We keep hearing the same complaint from small cable assembly shops. They solder flat twin-axial cable to paddle cards, and somebody spends the day straightening stripped conductors with tweezers. I'd like us to build them a floor-standing dual CCD pin straightening machine, 60 a year. One standing operator loads two rows, checks both on a screen and starts it. A row is up to twelve cables at 3.5 mm pitch, with jackets 2.9 x 1.4 mm. Each cable has four 0.4 mm copper conductors, stripped 4 mm, which belong at 0.8 mm pitch. They arrive up to 0.3 mm out of line and should leave within 0.05 mm. An error of 0.05 mm should cover at least three camera pixels, with the whole row in view. The machine's own part of the cycle has to stay under 8 seconds.

These shops have a 230 V 10 A socket, air at 6 bar, and a fitter with hex keys. Their doorways are 700 mm clear and 2.1 m high. With the screen taken off, one person should be able to roll the machine in and then stand it firm, so keep it under 200 kg. Hands should work between 700 and 1000 mm from the floor. Whatever moves the cables must take 2 kg of holders and cable. The operator must not be able to have either hand in the tools while they move.

It can cost us €12,000 to build, no more. We have the usual machine builder's shop: lathes, mills, grinding, welding, saws, a laser and a press brake, and a few printers. Our regular suppliers do castings, mouldings, spark erosion, heat treatment, coating and circuit boards.

---

**What 96 wires ask for**

Two rows of twelve cables with four conductors make 96 wires. To bend a 0.4 mm copper wire for good takes about 200 MPa x 0.4³ / 6 = 2.1 N mm. A tool 1.3 mm from the jacket therefore pushes with 1.6 N, or about 160 N sideways for all the wires. The worse load is a jam, with the tools closing on a badly seated holder. I limit the closing force to 600 N and size the structure for that.

**All wires at once, with the cameras out of the way**

A small gripper could straighten one pair at a time. There are 48 pairs, so 8 seconds would leave 0.17 s for each. Combs as wide as both rows do them together.

The cameras could look straight down on the combs, but each lens needs about 208 mm of free height over the wires, and the press stands there. So the cables travel instead. One slide takes them from the loading place in front of the hood, 112 mm back to the cameras, and 130 mm further to the combs.

**Two like combs**

Upper and lower comb are the same piece, one turned over. Each has a 0.6 mm blade with 96 slots, 0.42 mm wide. The pointed teeth gather a wire from half a pitch aside, 0.4 mm. The upper blade passes 1 mm ahead of the lower, so the teeth never meet. A 6 mm guide pin in each comb enters the other before the teeth pass.

A tooth is 0.38 mm wide at its root. With 1.6 N at 1.2 mm it sees 1.9 / (0.6 x 0.38² / 6), about 130 MPa. Wear matters more than strength, so the combs are wear steel of 450 HB, bought hard. Hardening after cutting could warp the teeth. Spark erosion would cut the slots too, but a slitting saw does it on the mill that shapes the rest.

**Closing, lifting and wiping**

The upper comb needs a settable depth, because it is also meant to iron the wires by up to 0.1 mm. It gets a 400 W servo with a brake and a 16 x 5 ball screw. Rated force is 1.27 N m x 2π x 0.9 / 0.005 m = 1,436 N, against the 600 N limit. The screw stands 21 mm behind the blade, so a central jam twists the guides by only 12 N m; one at the comb's end, 62 mm out, adds 37 N m sideways. Two 7001 bearings take the thrust.

The other strokes run between fixed ends. The cost aim settles them: compressed air, not three more servo axes. A 20 mm cylinder raises the lower comb 9 mm to a setting screw. It gives 188 N. Its blade meets the wires 2.3 mm from the jackets, where they ask for 96 x 0.9 N x tan 30°, about 50 N before friction. A second one draws the whole column back 10 mm, which wipes both combs off the wire tips.

The column is milled 6061 plate. Its neck, 118 x 15 mm, sees 600 x 54.5 / 4,425 = 7 MPa. If the jam is on a cable holder, the column is levered upward, and its two front carriages pull 600 x 163 / 45 = 2.2 kN between them. With the jam at the comb's end, one takes 2.2 x 137 / 150 = 2.0 kN. The column stands on size 15 rails, like the ram; their carriages are usually rated at over 5 kN static.

**Bringing the cables in and holding them**

The fixture runs on two size 12 rails with four carriages. A 12 x 5 screw at 2,400 rpm gives 200 mm/s. Moving about 4 kg takes little force, and the 200 W servo gives 720 N. I choose it because it shares the ram motor's 60 mm flange and its type of drive. The bearing caps are common to both axes too.

Each row lies in a loose carrier with a groove for every cable and a lip that stops the jackets. A 16 mm cylinder presses both lids with 121 N. That force lands between the slide's carriages, so it doesn't tip the fixture.

**Seeing a whole row**

A row of wires is 41.3 mm wide. A 12 megapixel camera with a 35 mm lens should see about 50 mm across some 4,000 pixels, or 12.5 µm each. The cameras sit 80 mm apart. Each shifts 10 mm either way and focuses by a knurled screw.

**A cabinet for a 700 mm door**

The cabinet is 540 mm wide and 700 deep, with its roof at 1,600 mm. A welded frame needs a jig, painting, and a hole for every panel. T-slot profile needs a saw, a tap and a drilling jig, and at 60 a year that suits the cost aim. The base is 45 mm profile and the hood 40 mm.

The table is 12 mm steel, with a seat milled flat for the slide's bed. Each castor carries 100 kg and has its own levelling foot. If the machine rocks onto two of them, each takes 85 kg.

**Making the rest**

Panels are 1.5 mm steel, laser-cut, folded and powder coated, with 0.5 mm between most screwed flanges and the profiles for bends and paint. The slide cover is stainless. Brackets, housings and carriers are milled from 6061 plate, since 60 sets don't repay casting patterns; their pockets have cutter radii. Collars are turned from C45 and guide rods cut from ground shafting. Pads are laser-cut rubber, and the window is acrylic. Motors, guides, cylinders, cameras and controls are bought.

**Keeping hands out**

The two start buttons are 380 mm apart and stand in wells, 4 mm proud of the table. Bare, both could be pressed by one forearm, so each has a steel collar that rises 20 mm from the table. An elbow rounded to 20 mm sinks 20 - √(20² - 16²) = 8 mm into its 32 mm mouth, and the button lies 16 mm down. A two-hand relay lets the drives and valves work only while both are held and a light curtain is clear. The slots in the slide cover for the fixture's legs are 4 mm wide, too narrow for a fingertip.

**Leads and air**

Mains and motor leads rise at the right rear, camera and valve leads at the left. Nothing on the fixture is wired, so it needs no cable chain. The column moves only 10 mm, and its leads and tubes simply flex. Air passes a filter regulator with a dump valve, then three valves on the table.

**Building, setting and service**

The base frame comes first, then floor, wired backplate, panels and table. The slide, fixture, column and clamp follow, then the hood. The column is built on a bench. Its M3 screws stand in 3.6 mm holes, so it can be set 0.3 mm sideways to a master carrier. The wiping rod's thread sets how far the combs stand from the jackets. The slide cover draws off forward with the fixture in place, and the rear base panel comes off from outside.

**Against the brief**

- Two rows of twelve: met, with twelve 3.0 mm grooves at 3.5 mm pitch in each carrier.
- Both checked on a screen: met, with a camera for each row and one 25 inch monitor.
- Wires 0.3 mm astray: to be tested. The teeth gather from 0.4 mm, but a cable's play in its groove takes 0.05 mm of that, and the carrier's tolerances and the setting of the combs can take the rest of the margin.
- Within 0.05 mm afterwards: to be tested. The slots hold a wire to 0.01 mm either way, but copper springs back.
- Three pixels for 0.05 mm, whole row in view: four by calculation; to be tested with the lens.
- Under 8 s: with all comb moves behind the shield, slide 2.4, ram 1.1, lift 0.6 and column 1.0 s add up to 5.1 s before pictures, ramps and switching; to be tested.
- 2 kg on the fixture: met; it puts 20 x 43 / 36 = 24 N on the front carriages, which usually carry over 2 kN each, and the servo gives 720 N.
- Supply: met, about 1.2 kW of 230 x 10 = 2.3 kW, with the cylinder forces reckoned at 6 bar.
- Hex keys: missed for two settings. The lift's setting screw and nut take 10 mm spanners and the wiping rod's nut a 13 mm one; these must come with the machine.
- Doorway: met without the new control box, 598 of 700 mm over castors turned outward, with screen and arm off, and 1,895 of 2,100 mm high; with the box, still to be worked out.
- Under 200 kg: estimated at 170 kg; to be weighed.
- Rolled in by one person, then stood firm: it has four castors with levelling feet; the push it takes is to be tested.
- Working height: met for loading and starting, with buttons at about 800 mm and wires at 872 mm; missed for the touch panel, stop button, reset button and isolator, which sit at about 1,400 to 1,490 mm. These four must move to a box at the hood's side, between 700 and 1,000 mm; how it passes the doorway has to be worked out.
- Operator's hands: missed. The collars keep both at the buttons, but one that lets go can reach in under the curtain to the combs, 230 mm away, in 0.14 s at 1.6 m/s. The lower comb takes 0.3 s to drop, and the column, if it was drawn back, 10 / 20 = 0.5 s to return toward the carriers. The clamp rises for 23 / 50 = 0.46 s. The new guarding must keep the hand out until all three are at rest; stopping time is to be tested.
- €12,000: not costed; that must be done before release, new guarding and controls included. Air for the short strokes, profile framing, like combs and shared drive parts serve it.

Three weak spots remain. The curtain's housings reach only from 885 to 1,066 mm, in an opening from 805 to 1,287 mm, so it won't see a bystander's hand that reaches in under or over it. Fixed panes must close the opening above and below it, and a shield on the fixture must fill the passage left there whenever the combs move, the ram's rise and the column's return included. The gaps round the cables, the pinch where fixture and shield meet the pane, and the cameras' light, which would strike the upper pane at a flat slant, have to be worked out. The lift cylinder can hold only about 1.9 N a wire against ironing, but to bend one between blades 1 mm apart takes 2.1 / 1 = 2.1 N. With full rows it would give way, so it needs a larger bore. And another wire size or pitch needs new combs and perhaps new carriers.

The model that follows has neither the new guarding, the lower controls nor the larger lift cylinder yet. Next:

1. Draw the new guarding, and try to get a hand to the combs past it and the buttons' collars. Release waits for this.
2. Find the controls their lower place. Release waits for this too, because the fascia is cut for the old one.
3. Choose a lift cylinder of larger bore, then cost the whole machine. Release waits for the cost as well.

design.py (build123d, millimetres) builds the pieces and their assembly, and ends with product, the parts list, where each made piece names the folder of its shop programs. Its other words: bodies: what moves as one, the first standing still; joins: how the copies of a body hold; joints: a tree, each at 0 in the pose drawn; stops: copies that meet at the end of a range; couples: gears, screws, belts and cables; cables: drawn only; order: each copy with the way it comes from, and how far; show: about six seconds of the product at work; yearly: how many are made in a year; spec: the ratings, loads, sizes and flows of such a product; drives: what moves each axis; tools: tool points with their payload; tolerances: datums, sizes and fits that matter, by piece. Part 1 of 5:

FILE: design.py
"""Dual CCD conductor straightening machine: x across, y from the front to the back, z up."""

import math
from functools import cache
from itertools import product as combinations

from build123d import *


UP, DOWN, LEFT, RIGHT, FRONT, BACK = (0, 0, 1), (0, 0, -1), (-1, 0, 0), (1, 0, 0), (0, -1, 0), (0, 1, 0)
SIDES = (-1, 1)
CUT = Mode.SUBTRACT
LOW = (Align.CENTER, Align.CENTER, Align.MIN)


def about(middle, size):
    return middle - size / 2, middle + size / 2


def mid(span):
    return (span[0] + span[1]) / 2


def size(span):
    return span[1] - span[0]


def pair(offset, middle=0):
    return middle - offset, middle + offset


def row(first, pitch, count):
    return [first + pitch * k for k in range(count)]


def flip(span):
    return -span[1], -span[0]


def step(point, way, distance):
    return tuple(p + w * distance for p, w in zip(point, way))


def against(way):
    return tuple(-w for w in way)


def at(x, y, z, way, slot=None):
    """Spots on a grid: a point, the way that a screw or pin goes in, and the run of the profile slot that it meets."""
    return [(point, way, slot) for point in combinations(*[v if isinstance(v, (list, tuple)) else [v] for v in (x, y, z)])]


def both(spots):
    """Right-hand spots, after their left-hand twins."""
    return [((-p[0], p[1], p[2]), (-w[0], w[1], w[2]), slot) for p, w, slot in spots] + spots


# ---------------------------------------------------------------- sizes
# Three spans (x, y, z) are a piece's envelope in the machine. Of a pair, the right-hand one is given.

# Cabinet
HALF, DEPTH, ROOF = 270, 700, 1600
BASE, HOOD = 45, 40  # profile sizes
SLOT, LIP, SLOT_DEEP, SLOT_WIDE, CORE = 8.2, 4.5, 12.2, 20, 6.8  # T-slot 8, core for M8
KEY_HOLE = 6
FRAME_Z, TABLE_Z = (132, 793), (793, 805)
TABLE = TABLE_Z[1]
BASE_X, BASE_IN = HALF - BASE / 2, HALF - BASE
BASE_Y, BASE_Z = (BASE / 2, DEPTH - BASE / 2), (FRAME_Z[0] + BASE / 2, FRAME_Z[1] - BASE / 2)
BAY_Y, BAY_Z = (BASE, DEPTH - BASE), (FRAME_Z[0] + BASE, FRAME_Z[1] - BASE)
HOOD_X, HOOD_IN = HALF - HOOD / 2, HALF - HOOD
HEAD_Z = 1287
BROW, EAVES = HEAD_Z + HOOD, ROOF - HOOD
HEAD_RAIL_Z, ROOF_RAIL_Z = HEAD_Z + HOOD / 2, ROOF - HOOD / 2
FRONT_Y, MID_Y, REAR_Y = HOOD / 2, 230, DEPTH - HOOD / 2
MID_POST = about(MID_Y, HOOD)
CROSS_Y = 216  # rail that carries the cameras
END_CAP, PEG, PEG_L = 3, 7, 7
CASTOR_PLATE = ((HALF - 130, HALF), (0, 130), (120, FRAME_Z[0]))
CASTOR_IN, CASTOR_TRAIL, FOOT_LEAD, WHEEL_D, WHEEL_W, FOOT_D = 55, 42, 29, 84, 34, 52
CASTOR_TURNS = (222, 255, 135, 318)  # where each wheel trails, from the front left round

# Panels
SHEET, FLANGE, SHORT_FLANGE, LIP_FLANGE, GAP = 1.5, 32, 15, 12, 1
FIT = 0.5  # between a screwed flange and its profile, for bends, saw cuts and paint; the screws draw the flange up
PANEL_Y, PANEL_X, PLATE_X = (BAY_Y[0] + FIT, BAY_Y[1] - FIT), HOOD_IN - FIT, BASE_IN - FIT
DOOR = (pair(BASE_IN - 3), (0, SHORT_FLANGE), (BAY_Z[0] + 3, BAY_Z[1] - 3))
DOOR_STOP = ((-BASE_IN, -190), (10, 32), (DOOR[2][0] + 2, DOOR[2][1] - 2))
HINGE_X, HINGE_Y, HINGE_Z, HINGE_H, HINGE_T, HINGE_PITCH = BASE_X - 21.5, -5, (255, 660), 50, 5, 28
LOCK_X, LOCK_Z, LOCK_FACE, LOCK_CUT, LOCK_PIVOT_Z = -160, 457, (39, 122), (30, 110), 497
SIDE_PANEL = ((HALF - FLANGE, HALF), PANEL_Y, (BAY_Z[0] + GAP, BAY_Z[1] - GAP))
PRY_SLOT = about(360, 56)
RECESS_Y, RECESS_Z = (398, 571), (265, 485)
RECESS = ((SHEET - HALF, -190), (RECESS_Y[0] - SHEET, RECESS_Y[1] + SHEET), (RECESS_Z[0] - SHEET, RECESS_Z[1] + SHEET))
GLAND_AT, INLET_AT = (-HALF, 610, 217), (-HALF, 528, 217)
SOCKET_PLATE = ((-HALF - SHEET, -HALF), about(101, 94), about(711, 58))
FLOOR_PAN = (pair(BASE_IN - GAP), PANEL_Y, (FRAME_Z[0], FRAME_Z[0] + FLANGE))
HOOD_PANEL = ((HALF - SHEET, HALF), (HOOD + GAP, DEPTH - HOOD - GAP), (TABLE + GAP, EAVES - GAP))
HOOD_FLANGE, BEND_RELIEF, BLOCK_Z, REST_Z, BLOCK_ROOM = 20, 2, (823, 1543), 1270, 14
REAR_HOOD = (pair(PANEL_X), (DEPTH - FLANGE, DEPTH), HOOD_PANEL[2])
ROOF_PANEL = (pair(PANEL_X), HOOD_PANEL[1], (ROOF - FLANGE, ROOF))
FASCIA = (pair(PANEL_X), (1, 1 + FLANGE), (BROW + FIT, EAVES - FIT))
HEAD_FLOOR = (pair(HOOD_IN - 4), (14, CROSS_Y + HOOD / 2), (BROW, BROW + SHEET))
GUARD = ((HALF - FLANGE, HALF), (HOOD, MID_POST[0]), (TABLE, HEAD_Z - GAP))
GUARD_SCREW_Y, GUARD_SCREW_Z = 70, (880, 1218)
WINDOW = (pair(HOOD_IN - GAP), (MID_Y - 23.5, MID_Y - 18.5), (1025, HEAD_Z - GAP))
BLOCK_REACH, BLOCK_RISE = HOOD / 2 - SHEET, 15  # panel block: slot to panel, profile to screw
REAR_FACE = BASE_Y[1] + BLOCK_REACH + SHEET
REAR_PANEL = (pair(BASE_IN - GAP), (REAR_FACE - SHORT_FLANGE, REAR_FACE), SIDE_PANEL[2])  # comes off from outside
HATCH = ((-195, -102), (112, 232), (TABLE, TABLE + 2))
TRUNK_AT, TRUNK_HOLE = (mid(HATCH[0]), 206, HATCH[2][1]), 12.5  # the sensors' trunk cable fills its grommet
FAN_AT, FAN, FAN_PITCH, VENT_D, VENT_HOLE, VENT_PITCH = (SHEET - HALF, 355, 1417), 120, 105, 108, 5, 11
VENT_SLOT, VENT_X, HOOD_VENT_Z, FLOOR_VENT_Y = (50, 4), row(-90, 18, 11), 1460, 220
CABLE_X, CABLE_Y, CABLE_Z, CABLE_HOLE = 195, 610, 758, 40  # cable ways
GUIDE_REACH = HOOD_X - CABLE_X
CABLE_GUIDE = (pair(HALF - SHEET - FIT - CABLE_X, CABLE_X), (CABLE_Y - 30, DEPTH - HOOD), (1222, 1270))  # steadies the rising cables, and backs the hood panel
MONITOR_GROMMET = (HALF, 334, 886)
FLOOR_GROMMETS = ((-40, 90), (40, 90), (-207, 100), (207, 100))
GROMMET_HOLE = 25

PANEL_HOLE = 22.3  # IEC 60947-5-1
TOUCH_AT, TOUCH, TOUCH_CUT = (-39, FASCIA[1][0], 1429), (230, 154), (216, 140)
LAMP_AT, ISOLATOR_AT, STOP_AT = (-186, FASCIA[1][0], 1476), (152, FASCIA[1][0], 1487), (154, FASCIA[1][0], 1396)
ISOLATOR, ISOLATOR_PITCH, SPINDLE_HOLE = 66, 48, 12
START_X, START_Y, START_WELL, START_SINK = 190, 63, 41, 5
START_RIM, START_MOUTH, START_SEAT = 20, 32, 2  # each button's collar: height over the table, bore, and floor under the button
TOWER_AT, TOWER_D, TOWER_PITCH = (144, 80, ROOF), 50, 44
CURTAIN = ((236, 266), (72, 100), (885, 1066))
CURTAIN_Y, CURTAIN_Z, CURTAIN_SLOT, CURTAIN_SET = 58, pair(84.5, mid(CURTAIN[2])), 32, 5
MONITOR_AT, MONITOR, MONITOR_TURN = (512, -61, 1160), (585, 316), -8
VESA = 100

# Fixture slide
SLIDE_LOAD, SLIDE_WORK, LEAD = -112, 130, 5  # where the carriers are changed; at the combs
OVERRUN = 4  # from there to the limit sensor, and as much again to the buffer
SLIDE_RANGE = (SLIDE_LOAD - 2 * OVERRUN, SLIDE_WORK + 2 * OVERRUN)
COVER = (pair(95), (-78, 287), (TABLE + 1, 850))
COVER_SLOT = 4  # too narrow for a fingertip, ISO 13857
BED = (pair(COVER[0][1] - SHEET), (-76, 540), (TABLE - 1, TABLE + 10))
SEAT_CORNER = 25
BED_SEAT = (COVER[0], (0, BED[1][1] + SEAT_CORNER + 1), (BED[2][0], TABLE))  # milled flat in the table
BED_TOP = BED[2][1]
RAIL_12 = dict(width=12, high=8, pitch=25, top=13, block=(27, 34.7), holes=(20, 15), deep=3.5)  # miniature rail 12
RAIL_15 = dict(width=15, high=10, pitch=40, top=16, block=(32, 42.1), holes=(25, 20), deep=4)  # miniature rail 15
SHOULDER, DATUM_PIN, DATUM_PROUD = (4, 3), 4, 2.5  # each right-hand rail lies against pins; carriage and lift plate have a shoulder against its blocks
SLIDE_RAIL_X, SLIDE_RAIL_Y, SLIDE_BLOCK_Y = 58, (-62, 278), (81, 117)
SCREW_Z, SCREW_Y = 828, (-65, 455)
END_PLATE = (pair(90), (BED[1][0], SCREW_Y[0] + 1), (BED_TOP, 846))
CARRIAGE = (pair(77), (62, 136), (812, 846))
CARRIAGE_SEAT, NUT_Y, NUT_LUG, NUT_NOTCH = BED_TOP + RAIL_12["top"], 100, 21, 38
BUFFER, BUFFER_X, BUFFER_Z = 6, 69, 837
SLIDE_STOP = (about(BUFFER_X, 32), (CARRIAGE[1][1] + SLIDE_RANGE[1] + BUFFER, 292), (BED_TOP, COVER[2][1] - SHEET))  # the cover's rear end lies on it
CHANNEL = (pair(24), (SCREW_Y[0] + 3, 280), (810, BED_TOP))
SENSOR, SENSOR_EYE, SENSOR_SLOT, SENSOR_SET = (12, 28, 12), 8, 5, 6  # eye ahead of its middle, slot behind it, and the slot's travel
SWITCH_LEAD = 3  # a sensor switches when an edge is still so far from its eye
SENSOR_X = -31
SENSOR_Y = [eye + SENSOR_EYE for eye in (CARRIAGE[1][0] + SLIDE_LOAD - OVERRUN - SWITCH_LEAD, CARRIAGE[1][0] - SWITCH_LEAD, NUT_Y + SLIDE_WORK + OVERRUN + SWITCH_LEAD)]
FIXTURE = (CARRIAGE[0], (-10, 144), (852, 866))
FIXTURE_NOTCH, LEDGE = 107, 2  # the notch clears the lower comb at the buffers
CHEEK = ((CARRIAGE[0][1], CARRIAGE[0][1] + 6), FIXTURE[1], FIXTURE[2])
CHEEK_LEG = ((CHEEK[0][0] - 2.5, CHEEK[0][0]), CARRIAGE[1], (CARRIAGE_SEAT + LEDGE, FIXTURE[2][0] + LEDGE))  # stands on the carriage, and the fixture plate lies on it

# Servo drives
SCREW_12 = dict(d=12, thread=size(SCREW_Y), journal=10, end=8, bearing=26, nut=(24, 40), flange=(40, 30), circle=32, hole=4.5, lock=16)
SCREW_16 = dict(d=16, thread=130, journal=12, end=10, bearing=28, nut=(28, 50), flange=(48, 40), circle=38, hole=5.5, lock=19)
NUT_FLANGE, JOURNAL, DRIVE_END, BEARING_W, COLLAR, LOCK_NUT = 10, 36, 15, 8, 8, 8
MOTOR, MOTOR_PILOT, MOTOR_PITCH, MOTOR_SHAFT = 60, 50, 70 * math.cos(math.radians(45)), 14  # 60 mm servo flange
HOUSING, CHAMBER, CHAMBER_W, COUPLING = 84, (21, 76), 40, (38, 72)  # from the screw's shoulder; the coupling's two discs take up the offset of seat and pilot
CAP, CAP_T, CAP_PITCH, CAP_BORE, CAP_GAP = 44, 6, 32, 22, 0.2  # the cap bears on the outer rings, not on the housing
SLIDE_HOUSING = (pair(45), (SCREW_Y[1] + CAP_GAP, SCREW_Y[1] + HOUSING), about(SCREW_Z, MOTOR))
MOTOR_WELL = (pair(MOTOR / 2 + 3), (SCREW_Y[1] - CAP_T - 5, 650))
SLIDE_MOTOR, RAM_MOTOR = 100, 145

# Carriers and combs
STATION_X, LENS_Y, WIRE_Z = 40, 120, 872
CABLES, CABLE_PITCH, CABLE_W, CABLE_T, SQUEEZE = 12, 3.5, 2.9, 1.4, 0.1
WIRES, WIRE_PITCH, WIRE_D, BARE = 4, 0.8, 0.4, 4  # 26 AWG, and its stripped length
CABLE_PLACES, WIRE_PLACES = row((1 - CABLES) * CABLE_PITCH / 2, CABLE_PITCH, CABLES), row((1 - WIRES) * WIRE_PITCH / 2, WIRE_PITCH, WIRES)
STRIP_Y, JACKET_STOP = 117, (0.5, 0.4)  # the jackets end against a lip, so thick and high
GROOVE_W, GROOVE_Z, GROOVE_RUNOUT = CABLE_W + 0.1, (WIRE_Z - CABLE_T / 2, WIRE_Z + 0.3), 2
LID_PAD = (about(STATION_X, CABLES * CABLE_PITCH), (99, 115), (WIRE_Z + CABLE_T / 2 - SQUEEZE, WIRE_Z + CABLE_T / 2 - SQUEEZE + 2))
LID_FLOAT = 0.3  # the lid bears on its pad, not on the carrier
CARRIER = (about(STATION_X, 66), (30, STRIP_Y + JACKET_STOP[0]), (FIXTURE[2][1], LID_PAD[2][1] - LID_FLOAT))
LID = (about(STATION_X, 72), (84, 116), (LID_PAD[2][1], LID_PAD[2][1] + 4))  # its ends overhang for a thumb
CARRIER_PIN_X, CARRIER_PIN_Y, CARRIER_PIN_PROUD, LID_PIN_Y, MAGNET_Y, HOLD_DOWN_Y = 27.5, 76, 2, (90, 111), 103, 99
COMB_T, STOP_LAND, COMB_RELIEF = 10, 8, 1.5  # from the comb's back to the wire plane; the relief lies so far behind that plane
BLADE, TOOTH_REACH, TOOTH_ANGLE, WIRE_PLAY = 0.6, 1, 60, 0.02  # the teeth reach so far past the wire plane
STAGGER, PINCH = 1, 0.1  # the upper blade passes ahead of the lower; the ram can iron the wires by so much before the rear lands meet
LIFT_STROKE, WIPE_STROKE, CLAMP_STROKE = 10, 10, 25
LIFT_WORK, RAM_WORK, CLAMP_WORK = 9, -8, 23  # the lift's setting screw and the ram set the wire plane; the clamp has stroke to spare
RAM_RAISED, RAM_OVERRUN = 20, 2
RAM_RANGE = (RAM_WORK - 2 * RAM_OVERRUN, RAM_RAISED + 2 * RAM_OVERRUN)
COMB = (pair(62), (249, 288), (WIRE_Z - LIFT_WORK - COMB_T, WIRE_Z - LIFT_WORK))  # the lower one
UPPER_COMB_Z = WIRE_Z - RAM_WORK + COMB_T

# Forming column
WIPE_RAIL_X, WIPE_RAIL_Y, WIPE_BLOCK_Y = 75, (343, 463), (366, 411)
COLUMN = (pair(118), (316, 331), (823, 1202))
COLUMN_NECK, COLUMN_SHOULDER = 59, 1000
COLUMN_BASE = (pair(WIPE_RAIL_X + RAIL_15["block"][0] / 2 + SHOULDER[0]), (COLUMN[1][1], 435), (BED_TOP + RAIL_15["top"], 851))
COLUMN_BASE_HOLE = 3.6  # ISO 273 coarse for M3: the column is set sideways on its blocks to a master carrier
GUSSET = ((COLUMN_NECK - 12, COLUMN_NECK), (COLUMN[1][1], 402), (COLUMN_BASE[2][1], COLUMN_SHOULDER))
RAM_RAIL_X, RAM_RAIL_Z, LIFT_BLOCK_Z, RAM_BLOCK_Z = 35, (826, 1046), 848, (915, 995)
BLOCK_FACE = COLUMN[1][0] - RAIL_15["top"]
RAM = (pair(52), (BLOCK_FACE - 12, BLOCK_FACE), (UPPER_COMB_Z, 1060))
LIFT_PLATE = (RAM[0], (RAM[1][0] + STAGGER, BLOCK_FACE), (826, 868))
HOLDER = (pair(32), (257, LIFT_PLATE[1][0]), (COMB[2][0] - 16, COMB[2][0]))
HOLDER_Z = (mid(HOLDER[2]), UPPER_COMB_Z + size(HOLDER[2]) / 2)
COMB_SCREW_X, COMB_SCREW_Y, COMB_PIN_Y = 24, 264, 275
GUIDE_PIN_X, GUIDE_PIN_Y, GUIDE_PIN = 10, 269, (6, 16)
RAM_SCREW_Y, RAM_SCREW_Z, STOP_PIN_Z, STOP_PIN = 269, COLUMN[2][1] - HOUSING, 960, 10
NUT_BRACKET = (pair(27), (250, RAM[1][0]), (RAM[2][1] - 40, RAM[2][1]))
RAM_HOUSING = (pair(MOTOR / 2), (RAM_SCREW_Y - MOTOR / 2, COLUMN[1][0]), (RAM_SCREW_Z + CAP_GAP, COLUMN[2][1]))
CYLINDER_20 = dict(bore=20, stroke=10, side=35.5, long=47, pitch=22, thread=5, rod=10, out=6, end=6)  # ISO 21287
CYLINDER_16 = dict(bore=16, stroke=25, side=29, long=60, pitch=18, thread=4, rod=8, out=4.5, end=4)
PORT_IN = 6
LIFT_AT = (0, 372, COLUMN_BASE[2][1])
LIFT_ROD_Z = LIFT_AT[2] + CYLINDER_20["long"] + CYLINDER_20["out"]
LINK_T = 14
LINK = (pair(12), (BLOCK_FACE, LIFT_AT[1] + 10), (853, LIFT_ROD_Z + LINK_T))
LIFT_STOP = (pair(18), (COLUMN[1][1], 366), (936, 956))  # over the cylinder, whose force thus passes the guide by
SETTING_Y, SETTING_L = 359, 40
TUNNEL, TUNNEL_Z = 18, 840
WIPE_STUD, ROD_NUT, ROD_SETTING = 16, 4, 2  # M8 rod end of ISO 21287; its lock nut; how far the combs are set either way
WIPE_AT = (-WIPE_RAIL_X, COLUMN_BASE[1][1] + CYLINDER_20["long"] + CYLINDER_20["out"] + WIPE_STROKE + ROD_NUT + ROD_SETTING, 844)
WIPE_BRACKET = (about(WIPE_AT[0], 36), (WIPE_AT[1], BED[1][1]), (BED_TOP, 864))
RAM_SENSOR_X = -63
FLAG = (about(RAM_SENSOR_X, 10), (RAM[1][0], COLUMN[1][0] - SENSOR[2] - 1), (900, 910))  # an ear of the ram plate
RAM_SENSORS = [((RAM_SENSOR_X, COLUMN[1][0], edge + side * (RAM_OVERRUN + SWITCH_LEAD + SENSOR_EYE)), (0, 0, side))  # middle, and the way that its lead leaves
               for side, edge in zip(SIDES, (FLAG[2][0] + RAM_WORK, FLAG[2][1] + RAM_RAISED))]
TUBE_HOLE = (-77, COLUMN[1][0], 948)

# Gantry and cable clamp
UPRIGHT = ((122, 137), (345, 415), (TABLE, 1008))
BRIDGE = (pair(UPRIGHT[0][1]), (217, UPRIGHT[1][1]), (UPRIGHT[2][1], UPRIGHT[2][1] + 15))
BRIDGE_NOSE, BRIDGE_GAP, BRIDGE_BAR = 68, COLUMN_NECK + 4, 248
CLAMP_Y, CLAMP_ROD_X, GUIDE_D, BUSH_D = 232, 52, 10, 16
YOKE = (pair(70), (221, 246), (991, 1003))
CLAMP_PLATE = (YOKE[0], (222, 234), (942, YOKE[2][0]))
PAD_T = 4
CLAMP_BAR = (pair(60), (CLAMP_PLATE[1][1], YOKE[1][1]), (LID[2][1] + CLAMP_WORK + PAD_T, 986))
PAD = (pair(58), (CLAMP_BAR[1][0] + 1, CLAMP_BAR[1][1] - 1), (CLAMP_BAR[2][0] - PAD_T, CLAMP_BAR[2][0]))
CLAMP_ROD = 62
GUIDE_EDGE = 0.5  # a guide rod's lead-in, round the faced end that stands it square
CLAMP_AT = (0, CLAMP_Y, BRIDGE[2][1] + CYLINDER_16["long"])
CLAMP_SPACER = BRIDGE[2][1] - CYLINDER_16["out"] - YOKE[2][1]

# Cameras
CAMERA = (about(STATION_X, 44), (97, 149), (1170, 1214))
LENS_D, LENS_Z = 42, 1080
HANGER = (pair(84), (CROSS_Y - HOOD / 2 - 10, CROSS_Y - HOOD / 2), (1108, BROW - 4))
STAGE, STAGE_T, STAGE_Z, SHIFT = 48, 15, 1133, 10
FOCUS_Y, FOCUS_ROD_X = 160, 22
FOCUS_FOOT = (about(STATION_X, 60), (CAMERA[1][1] + 2, HANGER[1][0] - STAGE_T), about(STAGE_Z, 30))
FOCUS_SLIDER = (FOCUS_FOOT[0], (CAMERA[1][1], FOCUS_FOOT[1][1] - 1), (1178, 1228))
FOCUS_YOKE = (FOCUS_FOOT[0], about(FOCUS_Y, 18), (1274, 1286))
FOCUS_RANGE = (FOCUS_FOOT[2][1] - FOCUS_SLIDER[2][0], FOCUS_YOKE[2][0] - FOCUS_SLIDER[2][1])
FOCUS_SCREW = 110
LIGHT_AT = (0, 48, BROW)

# Electrics and air
BACKPLATE = (pair(PLATE_X), (300, 300 + FLANGE), (145, 788))
PLATE_Y = BACKPLATE[1][0]
DIN_Z, DIN_L, DIN_W, DIN_H = (690, 505), 340, 35, 7.5  # EN 60715 top hat rail
DUCT_Z, DUCT_MID, DUCT, DUCT_PITCH = (585, 425), 545, (40, 50, 340), 20
DIN_UNITS = {  # row, x, width, height, depth; the supply has 40 free above, 20 below and 15 each side
    "Circuit breaker": (0, 140, 36, 82, 70), "Mains filter": (0, 102, 36, 90, 66), "Power supply": (0, 49, 40, 124, 113), "Contactor": (0, -4, 36, 84, 66),
    "Safety relay": (0, -76, 23, 100, 110), "Two-hand relay": (0, -101, 23, 100, 110), "Fuse terminals": (0, -142, 54, 80, 62),
    "Controller": (1, -90, 150, 90, 80), "Terminal blocks": (1, 80, 160, 60, 46)}
CONTACTOR_PITCH = 40
DRIVE_X, DRIVE_Z, DRIVE = (80, 140), 300, (44, 130, 160)
COMPUTER_X, COMPUTER = -120, (110, 52, 160)
BOARD_AT, BOARD, BOARD_PITCH, STANDOFF = (-4, PLATE_Y - 8, 330), (96, 70, 1.6), (86, 60), 8
MANIFOLD = ((-222, -152), (430, 530), (TABLE, TABLE + 24))
VALVE_Y = row(455, 25, 3)
JUNCTION = ((-140, -98), (238, 308), (TABLE, 840))
REGULATOR_AT = (RECESS[0][1] - SHEET, 495, 365)
AIR_HOLES = at(RECESS[0][1], (418, 549), REGULATOR_AT[2], LEFT)

# ---------------------------------------------------------------- fasteners
CAP_HEAD, BUTTON, COUNTERSUNK, HEX_HEAD = "ISO4762", "ISO7380", "ISO10642", "ISO4017"
PITCH = {3: 0.5, 4: 0.7, 5: 0.8, 6: 1, 8: 1.25, 12: 1.75}
CLEARANCE = {3: 3.4, 4: 4.5, 5: 5.5, 6: 6.6, 8: 9}
COUNTERBORE = {3: 6.5, 4: 8, 5: 9.5, 6: 11}
PRESS, SLIP = -0.02, 0.02  # reamed holes for dowels, against their size
SLOT_PLAY = 0.05  # milled slots for dowels, against their size
CLINCH = {3: (4.2, 6.3, 1.5), 4: (5.4, 7.9, 2)}  # self-clinching nuts: shank, body, height


class Screws:
    """Like screws that do one job. Each spot lies under a head; with a grip, each screw has a hammer nut in a profile behind that much metal."""
    jobs = []

    def __init__(self, name, standard, d, length, spots, grip=None):
        self.name, self.standard, self.d, self.length, self.spots = name, standard, d, length, spots
        self.first_nut = sum(len(job.nuts) for job in Screws.jobs)
        self.nuts = [(step(point, way, grip + LIP), way, slot) for point, way, slot in spots] if grip else []
        Screws.jobs.append(self)


def rail_holes(span, rail):
    count = int((size(span) - 10) // rail["pitch"]) + 1
    return row(mid(span) - (count - 1) * rail["pitch"] / 2, rail["pitch"], count)


def across(offset, rail):
    return [x for centre in pair(offset) for x in pair(rail["holes"][0] / 2, centre)]


def lengthwise(centres, rail):
    return [v for centre in centres for v in pair(rail["holes"][1] / 2, centre)]


def nut_holes(screw, middle=0):
    return pair(screw["circle"] / 2 * math.cos(math.radians(45)), middle)


def opposed(spots):
    """Spots on the lower comb, and after them their twins on the upper one."""
    return spots + [((-x, y - STAGGER, COMB[2][0] + UPPER_COMB_Z - z), (w[0], w[1], -w[2]), slot) for (x, y, z), w, slot in spots]


def corners(spots):
    """The spots of the front right corner, turned to each corner of the base."""
    turned = lambda a, b: ((HALF - a, b), (HALF - b, DEPTH - a), (a - HALF, DEPTH - b), (b - HALF, a))
    return [((*turned(HALF - p[0], p[1])[k], p[2]), w, slot and (slot if k % 2 == 0 else (slot[1], slot[0], 0))) for k in range(4) for p, w, slot in spots]


# Frame: each M8 head lies in the slot of the profile that its rail butts against
CROSS_JOINTS = Screws("Base cross rail screw", BUTTON, 8, 25, [s for z in BASE_Z for y in BASE_Y for s in both(at(BASE_IN + LIP, y, z, LEFT))])
SIDE_JOINTS = Screws("Base side rail screw", BUTTON, 8, 25, [s for z in BASE_Z for x in pair(BASE_X) for s in at(x, BAY_Y[0] - LIP, z, BACK) + at(x, BAY_Y[1] + LIP, z, FRONT)])
POST_FEET = Screws("Hood post screw", COUNTERSUNK, 8, 30, at(pair(HOOD_X), (MID_Y, REAR_Y), TABLE_Z[0], UP))
MID_JOINTS = Screws("Mid post screw", BUTTON, 8, 25, at(pair(HOOD_X), MID_Y, HEAD_Z + LIP, DOWN))
HOOD_JOINTS = Screws("Hood cross rail screw", BUTTON, 8, 25, both(at(HOOD_IN + LIP, CROSS_Y, HEAD_RAIL_Z, LEFT)) + both(at(HOOD_IN + LIP, REAR_Y, ROOF_RAIL_Z, LEFT)))
ROOF_JOINTS = Screws("Roof rail screw", BUTTON, 8, 25, at(pair(HOOD_X), DEPTH - HOOD + LIP, ROOF_RAIL_Z, FRONT))
HEAD_JOINTS = Screws("Head post screw", BUTTON, 8, 25, [s for x in pair(HOOD_X) for s in at(x, FRONT_Y, BROW - LIP, UP) + at(x, FRONT_Y, EAVES + LIP, DOWN)])
BRACKET_T, BRACKET_HOLE = 5, 24
BRACKETS = Screws("Corner bracket screw", CAP_HEAD, 5, 14, both(at(HOOD_IN - BRACKET_HOLE, HOOD + BRACKET_T, (HEAD_RAIL_Z, ROOF_RAIL_Z), FRONT, RIGHT)
                                                             + at(HOOD_IN - BRACKET_T, HOOD + BRACKET_HOLE, (HEAD_RAIL_Z, ROOF_RAIL_Z), RIGHT, BACK)), BRACKET_T)
CASTOR_POSTS = Screws("Castor plate screw", COUNTERSUNK, 8, 25, corners(at(BASE_X, BASE_Y[0], CASTOR_PLATE[2][0], UP)))
CASTOR_SLOTS = Screws("Castor plate slot screw", COUNTERSUNK, 5, 22, corners(at(HALF - 110, BASE_Y[0], CASTOR_PLATE[2][0], UP, RIGHT) + at(BASE_X, 110, CASTOR_PLATE[2][0], UP, BACK)), size(CASTOR_PLATE[2]))
TABLE_SCREWS = Screws("Table screw", COUNTERSUNK, 5, 22, at(pair(BASE_X), (120, 400, 600), TABLE, DOWN, BACK) + at(pair(125), BASE_Y[0], TABLE, DOWN, RIGHT), size(TABLE_Z))

# Panels
PANEL_SCREW_Z = (260, 640)
SIDE_SCREWS = Screws("Side panel screw", BUTTON, 5, 12, both(at(BASE_X, PANEL_Y[0] + SHEET, PANEL_SCREW_Z, FRONT, UP) + at(BASE_X, PANEL_Y[1] - SHEET, PANEL_SCREW_Z, BACK, UP)), SHEET + FIT)
REAR_SCREWS = Screws("Rear panel screw", BUTTON, 4, 8, at(pair(BASE_IN - BLOCK_RISE), REAR_FACE, PANEL_SCREW_Z, FRONT))
FLOOR_SCREWS = Screws("Floor pan screw", BUTTON, 5, 12, at(pair(120), PANEL_Y[0] + SHEET, BASE_Z[0], FRONT, RIGHT) + at(pair(120), PANEL_Y[1] - SHEET, BASE_Z[0], BACK, RIGHT), SHEET + FIT)
BACKPLATE_T = 2
BACKPLATE_SCREWS = Screws("Backplate screw", BUTTON, 5, 12, both(at(PLATE_X - BACKPLATE_T, PLATE_Y + 21, BASE_Z, RIGHT, BACK)), BACKPLATE_T + FIT)
DOOR_STOP_SCREWS = Screws("Door stop screw", BUTTON, 5, 12, at(SHEET - BASE_IN, BASE_Y[0], (260, 460, 660), LEFT, UP), SHEET)
HINGE_HOLES = [z for centre in HINGE_Z for z in pair(HINGE_PITCH / 2, centre)]
HINGE_POST_SCREWS = Screws("Hinge post screw", COUNTERSUNK, 5, 16, at(BASE_X, -HINGE_T, HINGE_HOLES, BACK, UP), HINGE_T)
HINGE_DOOR_SCREWS = Screws("Hinge door screw, thread lock", COUNTERSUNK, 5, 12, at(2 * HINGE_X - BASE_X, -HINGE_T, HINGE_HOLES, BACK))
CAM_Y, CAM_T, CAM_REACH = DOOR_STOP[1][1] + 0.1, 3, 50
CAM_SCREW = Screws("Lock cam screw, thread lock", BUTTON, 5, 8, at(LOCK_X, CAM_Y + CAM_T, LOCK_PIVOT_Z, FRONT))
BUMPER_SCREWS = Screws("Door bumper screw", BUTTON, 4, 8, at(-201, 0, (195, 725), BACK))
SOCKET_SCREWS = Screws("Socket plate screw", BUTTON, 3, 6, at(SOCKET_PLATE[0][0], pair(41.5, mid(SOCKET_PLATE[1])), pair(23.5, mid(SOCKET_PLATE[2])), RIGHT))
REAR_HOOD_SCREWS = Screws("Rear hood screw", BUTTON, 5, 12, both(at(PANEL_X - SHEET, REAR_Y, (900, 1460), RIGHT, UP)), SHEET + FIT)
ROOF_SCREWS = Screws("Roof screw", BUTTON, 5, 12, both(at(PANEL_X - SHEET, (280, 580), ROOF_RAIL_Z, RIGHT, BACK)), SHEET + FIT)
FASCIA_SCREWS = Screws("Fascia screw", BUTTON, 5, 12, both(at(PANEL_X - SHEET, FRONT_Y, (1370, 1540), RIGHT, UP)), SHEET + FIT)
HEAD_FLOOR_SCREWS = Screws("Head floor screw", BUTTON, 5, 12, at(pair(120), (FRONT_Y, CROSS_Y), HEAD_FLOOR[2][1], DOWN, RIGHT), SHEET)
GUARD_SCREWS = Screws("Guard screw", BUTTON, 5, 12, at(pair(HOOD_X), MID_POST[0] - SHEET, GUARD_SCREW_Z, BACK, UP), SHEET)
GUARD_FEET = Screws("Guard foot screw", BUTTON, 5, 10, at(pair(HOOD_X), GUARD_SCREW_Y, TABLE + SHEET, DOWN))
GUARD_TOPS = Screws("Guard top screw", BUTTON, 5, 12, at(pair(HOOD_X), GUARD_SCREW_Y, GUARD[2][1] - SHEET, UP, BACK), SHEET + GAP)
GUIDE_SCREWS = Screws("Cable guide screw", BUTTON, 5, 12, at(pair(HOOD_X), CABLE_GUIDE[1][1] - BACKPLATE_T, pair(11, mid(CABLE_GUIDE[2]) - 3), BACK, UP), BACKPLATE_T)
BLOCK_FOOT = 6
PANEL_BLOCKS = both(at(HOOD_X, HOOD + BLOCK_FOOT, (1345, BLOCK_Z[1]), FRONT, UP) + at(HOOD_X, MID_POST[1] + BLOCK_FOOT, BLOCK_Z[0], FRONT, UP) + at(HOOD_X, DEPTH - HOOD - BLOCK_FOOT, BLOCK_Z, BACK, UP))
REST_BLOCKS = both(at(HOOD_X, MID_POST[1] + BLOCK_FOOT, REST_Z, FRONT, UP))  # the hood panels only lie on these
WINDOW_BLOCKS = both(at(HOOD_IN - BLOCK_FOOT, MID_Y, (1111, 1242), RIGHT, UP))
REAR_BLOCKS = both(at(BASE_IN - BLOCK_FOOT, BASE_Y[1], PANEL_SCREW_Z, RIGHT, UP))
BLOCK_SCREWS = Screws("Panel block screw", CAP_HEAD, 5, 16, PANEL_BLOCKS + WINDOW_BLOCKS + REAR_BLOCKS + REST_BLOCKS, BLOCK_FOOT)
HOOD_PANEL_SCREWS = Screws("Hood panel screw", BUTTON, 4, 8, [((math.copysign(HALF, p[0]), p[1] - w[1] * (BLOCK_RISE - BLOCK_FOOT), p[2]), LEFT if p[0] > 0 else RIGHT, None) for p, w, _ in PANEL_BLOCKS])
WINDOW_SLEEVE = 6  # the screws tighten on these, and the pane can grow with heat
WINDOW_SCREWS = Screws("Window screw", BUTTON, 4, 12, [((p[0] - w[0] * (BLOCK_RISE - BLOCK_FOOT), WINDOW[1][0], p[2]), BACK, None) for p, w, _ in WINDOW_BLOCKS])
FAN_SCREWS = Screws("Fan screw", BUTTON, 4, 10, at(-HALF, pair(FAN_PITCH / 2, FAN_AT[1]), pair(FAN_PITCH / 2, FAN_AT[2]), RIGHT))
SADDLE_SCREWS = Screws("Tie saddle screw", BUTTON, 3, 8, at(-HALF, 386, (987, 1188), RIGHT) + at(-HALF, 372, 836, RIGHT) + at(-HALF, 113, 913, RIGHT))
HATCH_SCREWS = Screws("Hatch screw", BUTTON, 4, 8, at(pair(36, mid(HATCH[0])), mid(HATCH[1]), HATCH[2][1], DOWN))
ISOLATOR_SCREWS = Screws("Isolator screw", COUNTERSUNK, 4, 16, at(pair(ISOLATOR_PITCH / 2, ISOLATOR_AT[0]), ISOLATOR_AT[1] - 6, pair(ISOLATOR_PITCH / 2, ISOLATOR_AT[2]), BACK))
TOWER_SCREWS = Screws("Tower screw", BUTTON, 4, 10, at(pair(TOWER_PITCH / 2, TOWER_AT[0]), TOWER_AT[1], ROOF - SHEET, UP))
CURTAIN_SCREWS = Screws("Light curtain screw", BUTTON, 4, 10, both(at(HALF, CURTAIN_Y, CURTAIN_Z, LEFT)))
LIGHT_SCREWS = Screws("Light bar screw", BUTTON, 4, 8, at(pair(130), LIGHT_AT[1], HEAD_FLOOR[2][1], DOWN))
ARM_FOOT = 6
ARM_SCREWS = Screws("Monitor arm screw", CAP_HEAD, 5, 16, at(HALF + ARM_FOOT, MID_Y, pair(50, MONITOR_AT[2]), LEFT, UP), ARM_FOOT)
MONITOR_TURNED = (-math.sin(math.radians(MONITOR_TURN)), math.cos(math.radians(MONITOR_TURN)), 0)
MONITOR_T, VESA_T = 36, 3
VESA_AT = step(MONITOR_AT, MONITOR_TURNED, MONITOR_T + VESA_T)
VESA_SCREWS = Screws("Monitor screw", BUTTON, 4, 10, [(step(step(VESA_AT, (MONITOR_TURNED[1], -MONITOR_TURNED[0], 0), u), UP, v), against(MONITOR_TURNED), None) for u in pair(VESA / 2) for v in pair(VESA / 2)])

# Fixture slide: here and on column and clamp, the screws of all that moves go in with medium thread lock
RAIL_SINK = 4.5
BED_SCREWS = Screws("Bed screw", CAP_HEAD, 5, 14, at(pair(82), (60, 200, 305), TABLE + 4, DOWN) + at(70, 515, TABLE + 4, DOWN) + at(-52, 478, TABLE + 4, DOWN))
SLIDE_RAIL_SCREWS = Screws("Slide rail screw", CAP_HEAD, 3, 12, at(pair(SLIDE_RAIL_X), rail_holes(SLIDE_RAIL_Y, RAIL_12), BED_TOP + RAIL_12["high"] - RAIL_SINK, DOWN))
SLIDE_DATUM = at(SLIDE_RAIL_X + (RAIL_12["width"] + DATUM_PIN) / 2, row(-42, 150, 3), BED_TOP + DATUM_PROUD, DOWN)
CARRIAGE_SCREWS = Screws("Carriage screw", CAP_HEAD, 3, 12, at(across(SLIDE_RAIL_X, RAIL_12), lengthwise(SLIDE_BLOCK_Y, RAIL_12), CARRIAGE_SEAT + 9, DOWN))
END_PLATE_SCREWS = Screws("End plate screw", CAP_HEAD, 4, 30, at(pair(78), mid(END_PLATE[1]), BED_TOP + 22, DOWN))
END_PLATE_PINS = at(pair(35), mid(END_PLATE[1]), BED_TOP + 8, DOWN)
SLIDE_STOP_SCREWS = Screws("Slide stop screw", CAP_HEAD, 4, 30, both(at(pair(10, BUFFER_X), mid(SLIDE_STOP[1]), BED_TOP + 22, DOWN)))
BUFFERS = at(pair(BUFFER_X), END_PLATE[1][1], BUFFER_Z, FRONT) + at(pair(BUFFER_X), SLIDE_STOP[1][0], BUFFER_Z, BACK)
SLIDE_NUT_SCREWS = Screws("Slide nut screw", CAP_HEAD, 4, 18, at(nut_holes(SCREW_12), NUT_Y + NUT_FLANGE, nut_holes(SCREW_12, SCREW_Z), FRONT))
EAR = 10
SLIDE_HOUSING_SCREWS = Screws("Slide housing screw", CAP_HEAD, 4, 18, at(pair(39), pair(32, SCREW_Y[1] + HOUSING / 2), BED_TOP + EAR, DOWN))
SLIDE_HOUSING_PINS = at(pair(39), SCREW_Y[1] + HOUSING / 2, BED_TOP + 8, DOWN)
SLIDE_CAP_SCREWS = Screws("Slide cap screw", COUNTERSUNK, 4, 12, at(pair(CAP_PITCH / 2), SCREW_Y[1] - CAP_T, pair(CAP_PITCH / 2, SCREW_Z), BACK))
MOTOR_FLANGE = 8
SLIDE_MOTOR_SCREWS = Screws("Slide motor screw", CAP_HEAD, 5, 16, at(pair(MOTOR_PITCH / 2), SLIDE_HOUSING[1][1] + MOTOR_FLANGE, pair(MOTOR_PITCH / 2, SCREW_Z), FRONT))
SENSOR_SCREWS = Screws("Sensor screw", CAP_HEAD, 3, 12, at(SENSOR_X, [y + SENSOR_SLOT for y in SENSOR_Y], BED_TOP + 6, DOWN)
                       + [(step(step(point, out, SENSOR_SLOT), FRONT, 6), BACK, None) for point, out in RAM_SENSORS])
COVER_SCREWS = Screws("Slide cover screw", BUTTON, 3, 8, both(at(COVER[0][1], (-58, 30, 220), BED_TOP - 5, LEFT)))
CHEEK_SCREWS = Screws("Cheek screw", BUTTON, 4, 10, both(at(CHEEK_LEG[0][1], SLIDE_BLOCK_Y, mid((CHEEK_LEG[2][0], CARRIAGE[2][1])), LEFT)))
FIXTURE_SCREWS = Screws("Fixture screw", BUTTON, 4, 12, both(at(CHEEK[0][1], (2, 26, 62, 86, 112, 134), mid(FIXTURE[2]), LEFT)))
CARRIER_PINS = both(at(pair(CARRIER_PIN_X, STATION_X), CARRIER_PIN_Y, FIXTURE[2][1] + CARRIER_PIN_PROUD, DOWN))  # too short to wedge
LID_PINS = [spot for x in pair(STATION_X) for y, ends in zip(LID_PIN_Y, (pair(CARRIER_PIN_X, x), x + CARRIER_PIN_X)) for spot in at(ends, y, CARRIER[2][0] + 11, DOWN)]  # the lid fits these three one way only
MAGNETS = both(at(pair(CARRIER_PIN_X, STATION_X), MAGNET_Y, CARRIER[2][1], DOWN))
HOLD_DOWNS = [both(at(pair(CARRIER_PIN_X, STATION_X), HOLD_DOWN_Y, FIXTURE[2][1], way)) for way in (DOWN, UP)]  # in the fixture and in the carriers: 28 N a carrier, three times the lid's

# Forming column
WIPE_RAIL_SCREWS = Screws("Wiping rail screw", CAP_HEAD, 3, 12, at(pair(WIPE_RAIL_X), rail_holes(WIPE_RAIL_Y, RAIL_15), BED_TOP + RAIL_15["high"] - RAIL_SINK, DOWN))
WIPE_DATUM = at(WIPE_RAIL_X + (RAIL_15["width"] + DATUM_PIN) / 2, pair(40, mid(WIPE_RAIL_Y)), BED_TOP + DATUM_PROUD, DOWN)
COLUMN_BASE_SCREWS = Screws("Column base screw", CAP_HEAD, 3, 16, at(across(WIPE_RAIL_X, RAIL_15), lengthwise(WIPE_BLOCK_Y, RAIL_15), COLUMN_BASE[2][0] + 12.5, DOWN))
COLUMN_SCREWS = Screws("Column screw", CAP_HEAD, 5, 18, at(pair(mid(GUSSET[0])), COLUMN[1][0] + 6, (880, 930, 980), BACK) + at(pair(21), COLUMN[1][0] + 6, 845, BACK))
COLUMN_PINS = at(pair(WIPE_RAIL_X), COLUMN[1][1] - 8, mid(COLUMN_BASE[2]), BACK)
GUSSET_SCREWS = Screws("Gusset screw", CAP_HEAD, 5, 25, at(pair(mid(GUSSET[0])), (344, 388.5), COLUMN_BASE[2][0] + 6, UP))
RAM_RAIL_SCREWS = Screws("Ram rail screw", CAP_HEAD, 3, 12, at(pair(RAM_RAIL_X), COLUMN[1][0] - RAIL_15["high"] + RAIL_SINK, rail_holes(RAM_RAIL_Z, RAIL_15), BACK))
RAM_DATUM = at(RAM_RAIL_X - (RAIL_15["width"] + DATUM_PIN) / 2, COLUMN[1][0] - DATUM_PROUD, pair(80, mid(RAM_RAIL_Z)), BACK)
RAM_SCREWS = Screws("Ram plate screw", CAP_HEAD, 3, 12, at(across(RAM_RAIL_X, RAIL_15), BLOCK_FACE - 8.5, lengthwise(RAM_BLOCK_Z, RAIL_15), BACK))  # tightened with the combs closed on their lands and guide pins
LIFT_SCREWS = Screws("Lift plate screw", CAP_HEAD, 3, 10, at(across(RAM_RAIL_X, RAIL_15), BLOCK_FACE - 6.5, lengthwise([LIFT_BLOCK_Z], RAIL_15), BACK))
BRACKET_SCREWS = Screws("Nut bracket screw", CAP_HEAD, 5, 16, at(pair(20.5), BLOCK_FACE - 6, (1028, 1041), FRONT))
RAM_NUT_SCREWS = Screws("Ram nut screw", CAP_HEAD, 5, 20, at(nut_holes(SCREW_16), nut_holes(SCREW_16, RAM_SCREW_Y), RAM[2][1] + NUT_FLANGE, DOWN))
RAM_HOUSING_SCREWS = Screws("Ram housing screw", CAP_HEAD, 6, 25, at(pair(20), COLUMN[1][1], pair(26, RAM_SCREW_Z + HOUSING / 2), FRONT))
RAM_HOUSING_PINS = at(pair(20), COLUMN[1][0] - 8, RAM_SCREW_Z + HOUSING / 2, BACK)
RAM_CAP_SCREWS = Screws("Ram cap screw", COUNTERSUNK, 4, 12, at(pair(CAP_PITCH / 2), pair(CAP_PITCH / 2, RAM_SCREW_Y), RAM_SCREW_Z - CAP_T, UP))
RAM_MOTOR_SCREWS = Screws("Ram motor screw", CAP_HEAD, 5, 16, at(pair(MOTOR_PITCH / 2), pair(MOTOR_PITCH / 2, RAM_SCREW_Y), RAM_HOUSING[2][1] + MOTOR_FLANGE, DOWN))
HOLDER_SCREWS = Screws("Comb holder screw", CAP_HEAD, 5, 35, opposed(at(pair(12), HOLDER[1][0] + 7, HOLDER_Z[0], BACK)))
HOLDER_PINS = opposed(at(pair(27), HOLDER[1][1] - 8, HOLDER_Z[0], BACK))
COMB_SCREWS = Screws("Comb screw", CAP_HEAD, 4, 12, opposed(at(pair(COMB_SCREW_X), COMB_SCREW_Y, COMB[2][0] + 3.5, DOWN)))
COMB_PINS = opposed(at(pair(COMB_SCREW_X), COMB_PIN_Y, COMB[2][0] + 7, DOWN))
GUIDE_PINS = opposed(at(GUIDE_PIN_X, GUIDE_PIN_Y, COMB[2][0] + GUIDE_PIN[1], DOWN))  # each enters the other comb before the teeth meet
LINK_SCREWS = Screws("Lift link screw", CAP_HEAD, 4, 16, at(pair(6), BLOCK_FACE - 6.5, LINK[2][0] + LINK_T / 2, BACK))
LIFT_STOP_SCREWS = Screws("Lift stop screw", CAP_HEAD, 5, 35, at(pair(11), COLUMN[1][1] + 27, mid(LIFT_STOP[2]), FRONT))
SETTING_SCREW = Screws("Lift setting screw", HEX_HEAD, 6, SETTING_L, at(0, SETTING_Y, LINK[2][1] + LIFT_WORK + SETTING_L, DOWN))  # threaded to the head
LIFT_ROD_SCREW = Screws("Lift rod screw, thread lock", CAP_HEAD, 6, 25, at(*LIFT_AT[:2], LINK[2][1], DOWN))
LIFT_CYLINDER_SCREWS = Screws("Lift cylinder screw", BUTTON, 5, 18, at(pair(CYLINDER_20["pitch"] / 2), pair(CYLINDER_20["pitch"] / 2, LIFT_AT[1]), TUNNEL_Z, UP))
WIPE_WALL = 12
WIPE_CYLINDER_SCREWS = Screws("Wiping cylinder screw", CAP_HEAD, 5, 20, at(pair(CYLINDER_20["pitch"] / 2, WIPE_AT[0]), WIPE_AT[1] + WIPE_WALL, pair(CYLINDER_20["pitch"] / 2, WIPE_AT[2]), FRONT))
WIPE_BRACKET_SCREWS = Screws("Cylinder bracket screw", CAP_HEAD, 5, 18, at(pair(10, WIPE_AT[0]), WIPE_BRACKET[1][1] - 9, BED_TOP + EAR, DOWN))

# Gantry and cable clamp
UPRIGHT_Y = pair(23, mid(UPRIGHT[1]))
UPRIGHT_SCREWS = Screws("Upright screw", CAP_HEAD, 6, 25, at(pair(mid(UPRIGHT[0])), UPRIGHT_Y, TABLE_Z[0], UP))
BRIDGE_SCREWS = Screws("Bridge screw", CAP_HEAD, 6, 30, at(pair(mid(UPRIGHT[0])), UPRIGHT_Y, BRIDGE[2][1], DOWN))
CLAMP_CYLINDER_SCREWS = Screws("Clamp cylinder screw", CAP_HEAD, 4, 16, at(pair(CYLINDER_16["pitch"] / 2), pair(CYLINDER_16["pitch"] / 2, CLAMP_Y), BRIDGE[2][1] - 10, UP))
CLAMP_ROD_SCREWS = Screws("Guide rod screw", CAP_HEAD, 5, 16, at(pair(CLAMP_ROD_X), CLAMP_Y, YOKE[2][1] - 6, UP))
CLAMP_PISTON_SCREW = Screws("Clamp piston screw, thread lock", CAP_HEAD, 4, 30, at(0, CLAMP_Y, YOKE[2][1] - 7, UP))
CLAMP_PLATE_SCREWS = Screws("Clamp plate screw", CAP_HEAD, 4, 16, at(pair(30), mid(CLAMP_PLATE[1]), YOKE[2][0] + 7, DOWN))
BAR_SCREW_X, BAR_SCREW_Z = 54, 964
CLAMP_BAR_SCREWS = Screws("Clamp bar screw", CAP_HEAD, 6, 16, at(pair(BAR_SCREW_X), CLAMP_PLATE[1][0] + 6, BAR_SCREW_Z, BACK))
BAR_EDGE_SCREWS = Screws("Clamp bar edge screw", CAP_HEAD, 3, 16, at(pair(BAR_SCREW_X), CLAMP_PLATE[1][0] + 3.5, pair(15, BAR_SCREW_Z), BACK))
CLAMP_PINS = at(0, CLAMP_BAR[1][1] - 16, (960, 971), BACK)
BAR_HOLES = both(at((23, 34), CLAMP_BAR[1][0], 927, BACK))

# Cameras
HANGER_SCREWS = Screws("Camera hanger screw", CAP_HEAD, 5, 20, at((-74, 0, 74), HANGER[1][0], HEAD_RAIL_Z, BACK, RIGHT), size(HANGER[1]))
STAGE_SCREWS = Screws("Stage screw", CAP_HEAD, 4, 10, both(at(pair(16, STATION_X), HANGER[1][0] + 5, pair(18, STAGE_Z), FRONT)))
FOCUS_FOOT_SCREWS = Screws("Focus foot screw", CAP_HEAD, 4, 16, both(at(pair(10, STATION_X), FOCUS_FOOT[1][1] - 11.5, STAGE_Z, BACK)))
FOCUS_ROD_SCREWS = Screws("Focus rod screw", CAP_HEAD, 5, 16, [s for x in pair(STATION_X) for s in at(pair(FOCUS_ROD_X, x), FOCUS_Y, FOCUS_FOOT[2][1] - 6, UP) + at(pair(FOCUS_ROD_X, x), FOCUS_Y, FOCUS_YOKE[2][0] + 6, DOWN)])
CAMERA_SCREWS = Screws("Camera screw", CAP_HEAD, 3, 20, both(at(pair(10, STATION_X), CAMERA[1][1] + 15, (1186, 1206), FRONT)))

# Electrics and air
DIN_SCREWS = Screws("DIN rail screw", BUTTON, 4, 6, at(pair(150), PLATE_Y - 1, DIN_Z, BACK))
DUCT_SCREWS = Screws("Duct screw", BUTTON, 4, 8, at(pair(130), PLATE_Y - 2, DUCT_Z, BACK) + at(pair(CABLE_X), PLATE_Y - 2, pair(130, DUCT_MID), BACK))
UNIT_EAR = 3
UNIT_SCREWS = Screws("Drive screw, thread lock", BUTTON, 4, 8, at((*DRIVE_X, COMPUTER_X), PLATE_Y - UNIT_EAR, pair(DRIVE[2] / 2 + 8, DRIVE_Z), BACK))
BOARD_SCREWS = Screws("Board screw", BUTTON, 3, 6, at(pair(BOARD_PITCH[0] / 2, BOARD_AT[0]), BOARD_AT[1] - BOARD[2], pair(BOARD_PITCH[1] / 2, BOARD_AT[2]), BACK))
MANIFOLD_SCREWS = Screws("Manifold screw", CAP_HEAD, 4, 30, at(mid(MANIFOLD[0]), pair(44, mid(MANIFOLD[1])), MANIFOLD[2][1], DOWN))
JUNCTION_SCREWS = Screws("Junction box screw", CAP_HEAD, 4, 30, at(mid(JUNCTION[0]), pair(27, mid(JUNCTION[1])), TABLE + 24, DOWN))
REGULATOR_SCREWS = Screws("Regulator screw", BUTTON, 4, 8, at(RECESS[0][1], pair(12, REGULATOR_AT[1]), REGULATOR_AT[2], LEFT))
EARTH_LUG = 1
TABLE_EARTH = Screws("Table earth screw, thread lock", BUTTON, 5, 8, at(150, 200, TABLE_Z[0] - EARTH_LUG, UP))
FRAME_EARTH = Screws("Frame earth screw, thread lock", BUTTON, 5, 12, at(BASE_X, 200, BAY_Z[0] + EARTH_LUG, DOWN, BACK), EARTH_LUG)
STUD = 4
EARTH_STUDS = {"Backplate": (at(185, PLATE_Y + BACKPLATE_T, 300, FRONT), BACKPLATE_T), "Fascia": (at(PANEL_X, FRONT_Y, 1450, LEFT), SHEET), "Door": (at(DOOR[0][1], 9, 320, LEFT), SHEET)}  # spot and sheet
PLATE_NUTS = [((x, PLATE_Y + BACKPLATE_T, z), BACK, None) for job in (DIN_SCREWS, DUCT_SCREWS, UNIT_SCREWS) for (x, _, z), _, _ in job.spots]
SOCKET_NUTS = [((SHEET - HALF, y, z), RIGHT, None) for (_, y, z), _, _ in SOCKET_SCREWS.spots]
NUT_SPOTS = [spot for job in Screws.jobs for spot in job.nuts]

# Cover strips close the outer slots, but for those of the hinges and the monitor arm: each kind's length, and where each strip starts, runs and faces
STRIP_WALL, STRIP_BARB, STRIP_SHORT = 0.8, 0.4, 30
HINGE_GAPS = [(FRAME_Z[0], HINGE_Z[0] - HINGE_H / 2), (HINGE_Z[0] + HINGE_H / 2, HINGE_Z[1] - HINGE_H / 2), (HINGE_Z[1] + HINGE_H / 2, FRAME_Z[1])]
FLANKS = [(-HALF, LEFT), (HALF, RIGHT)]
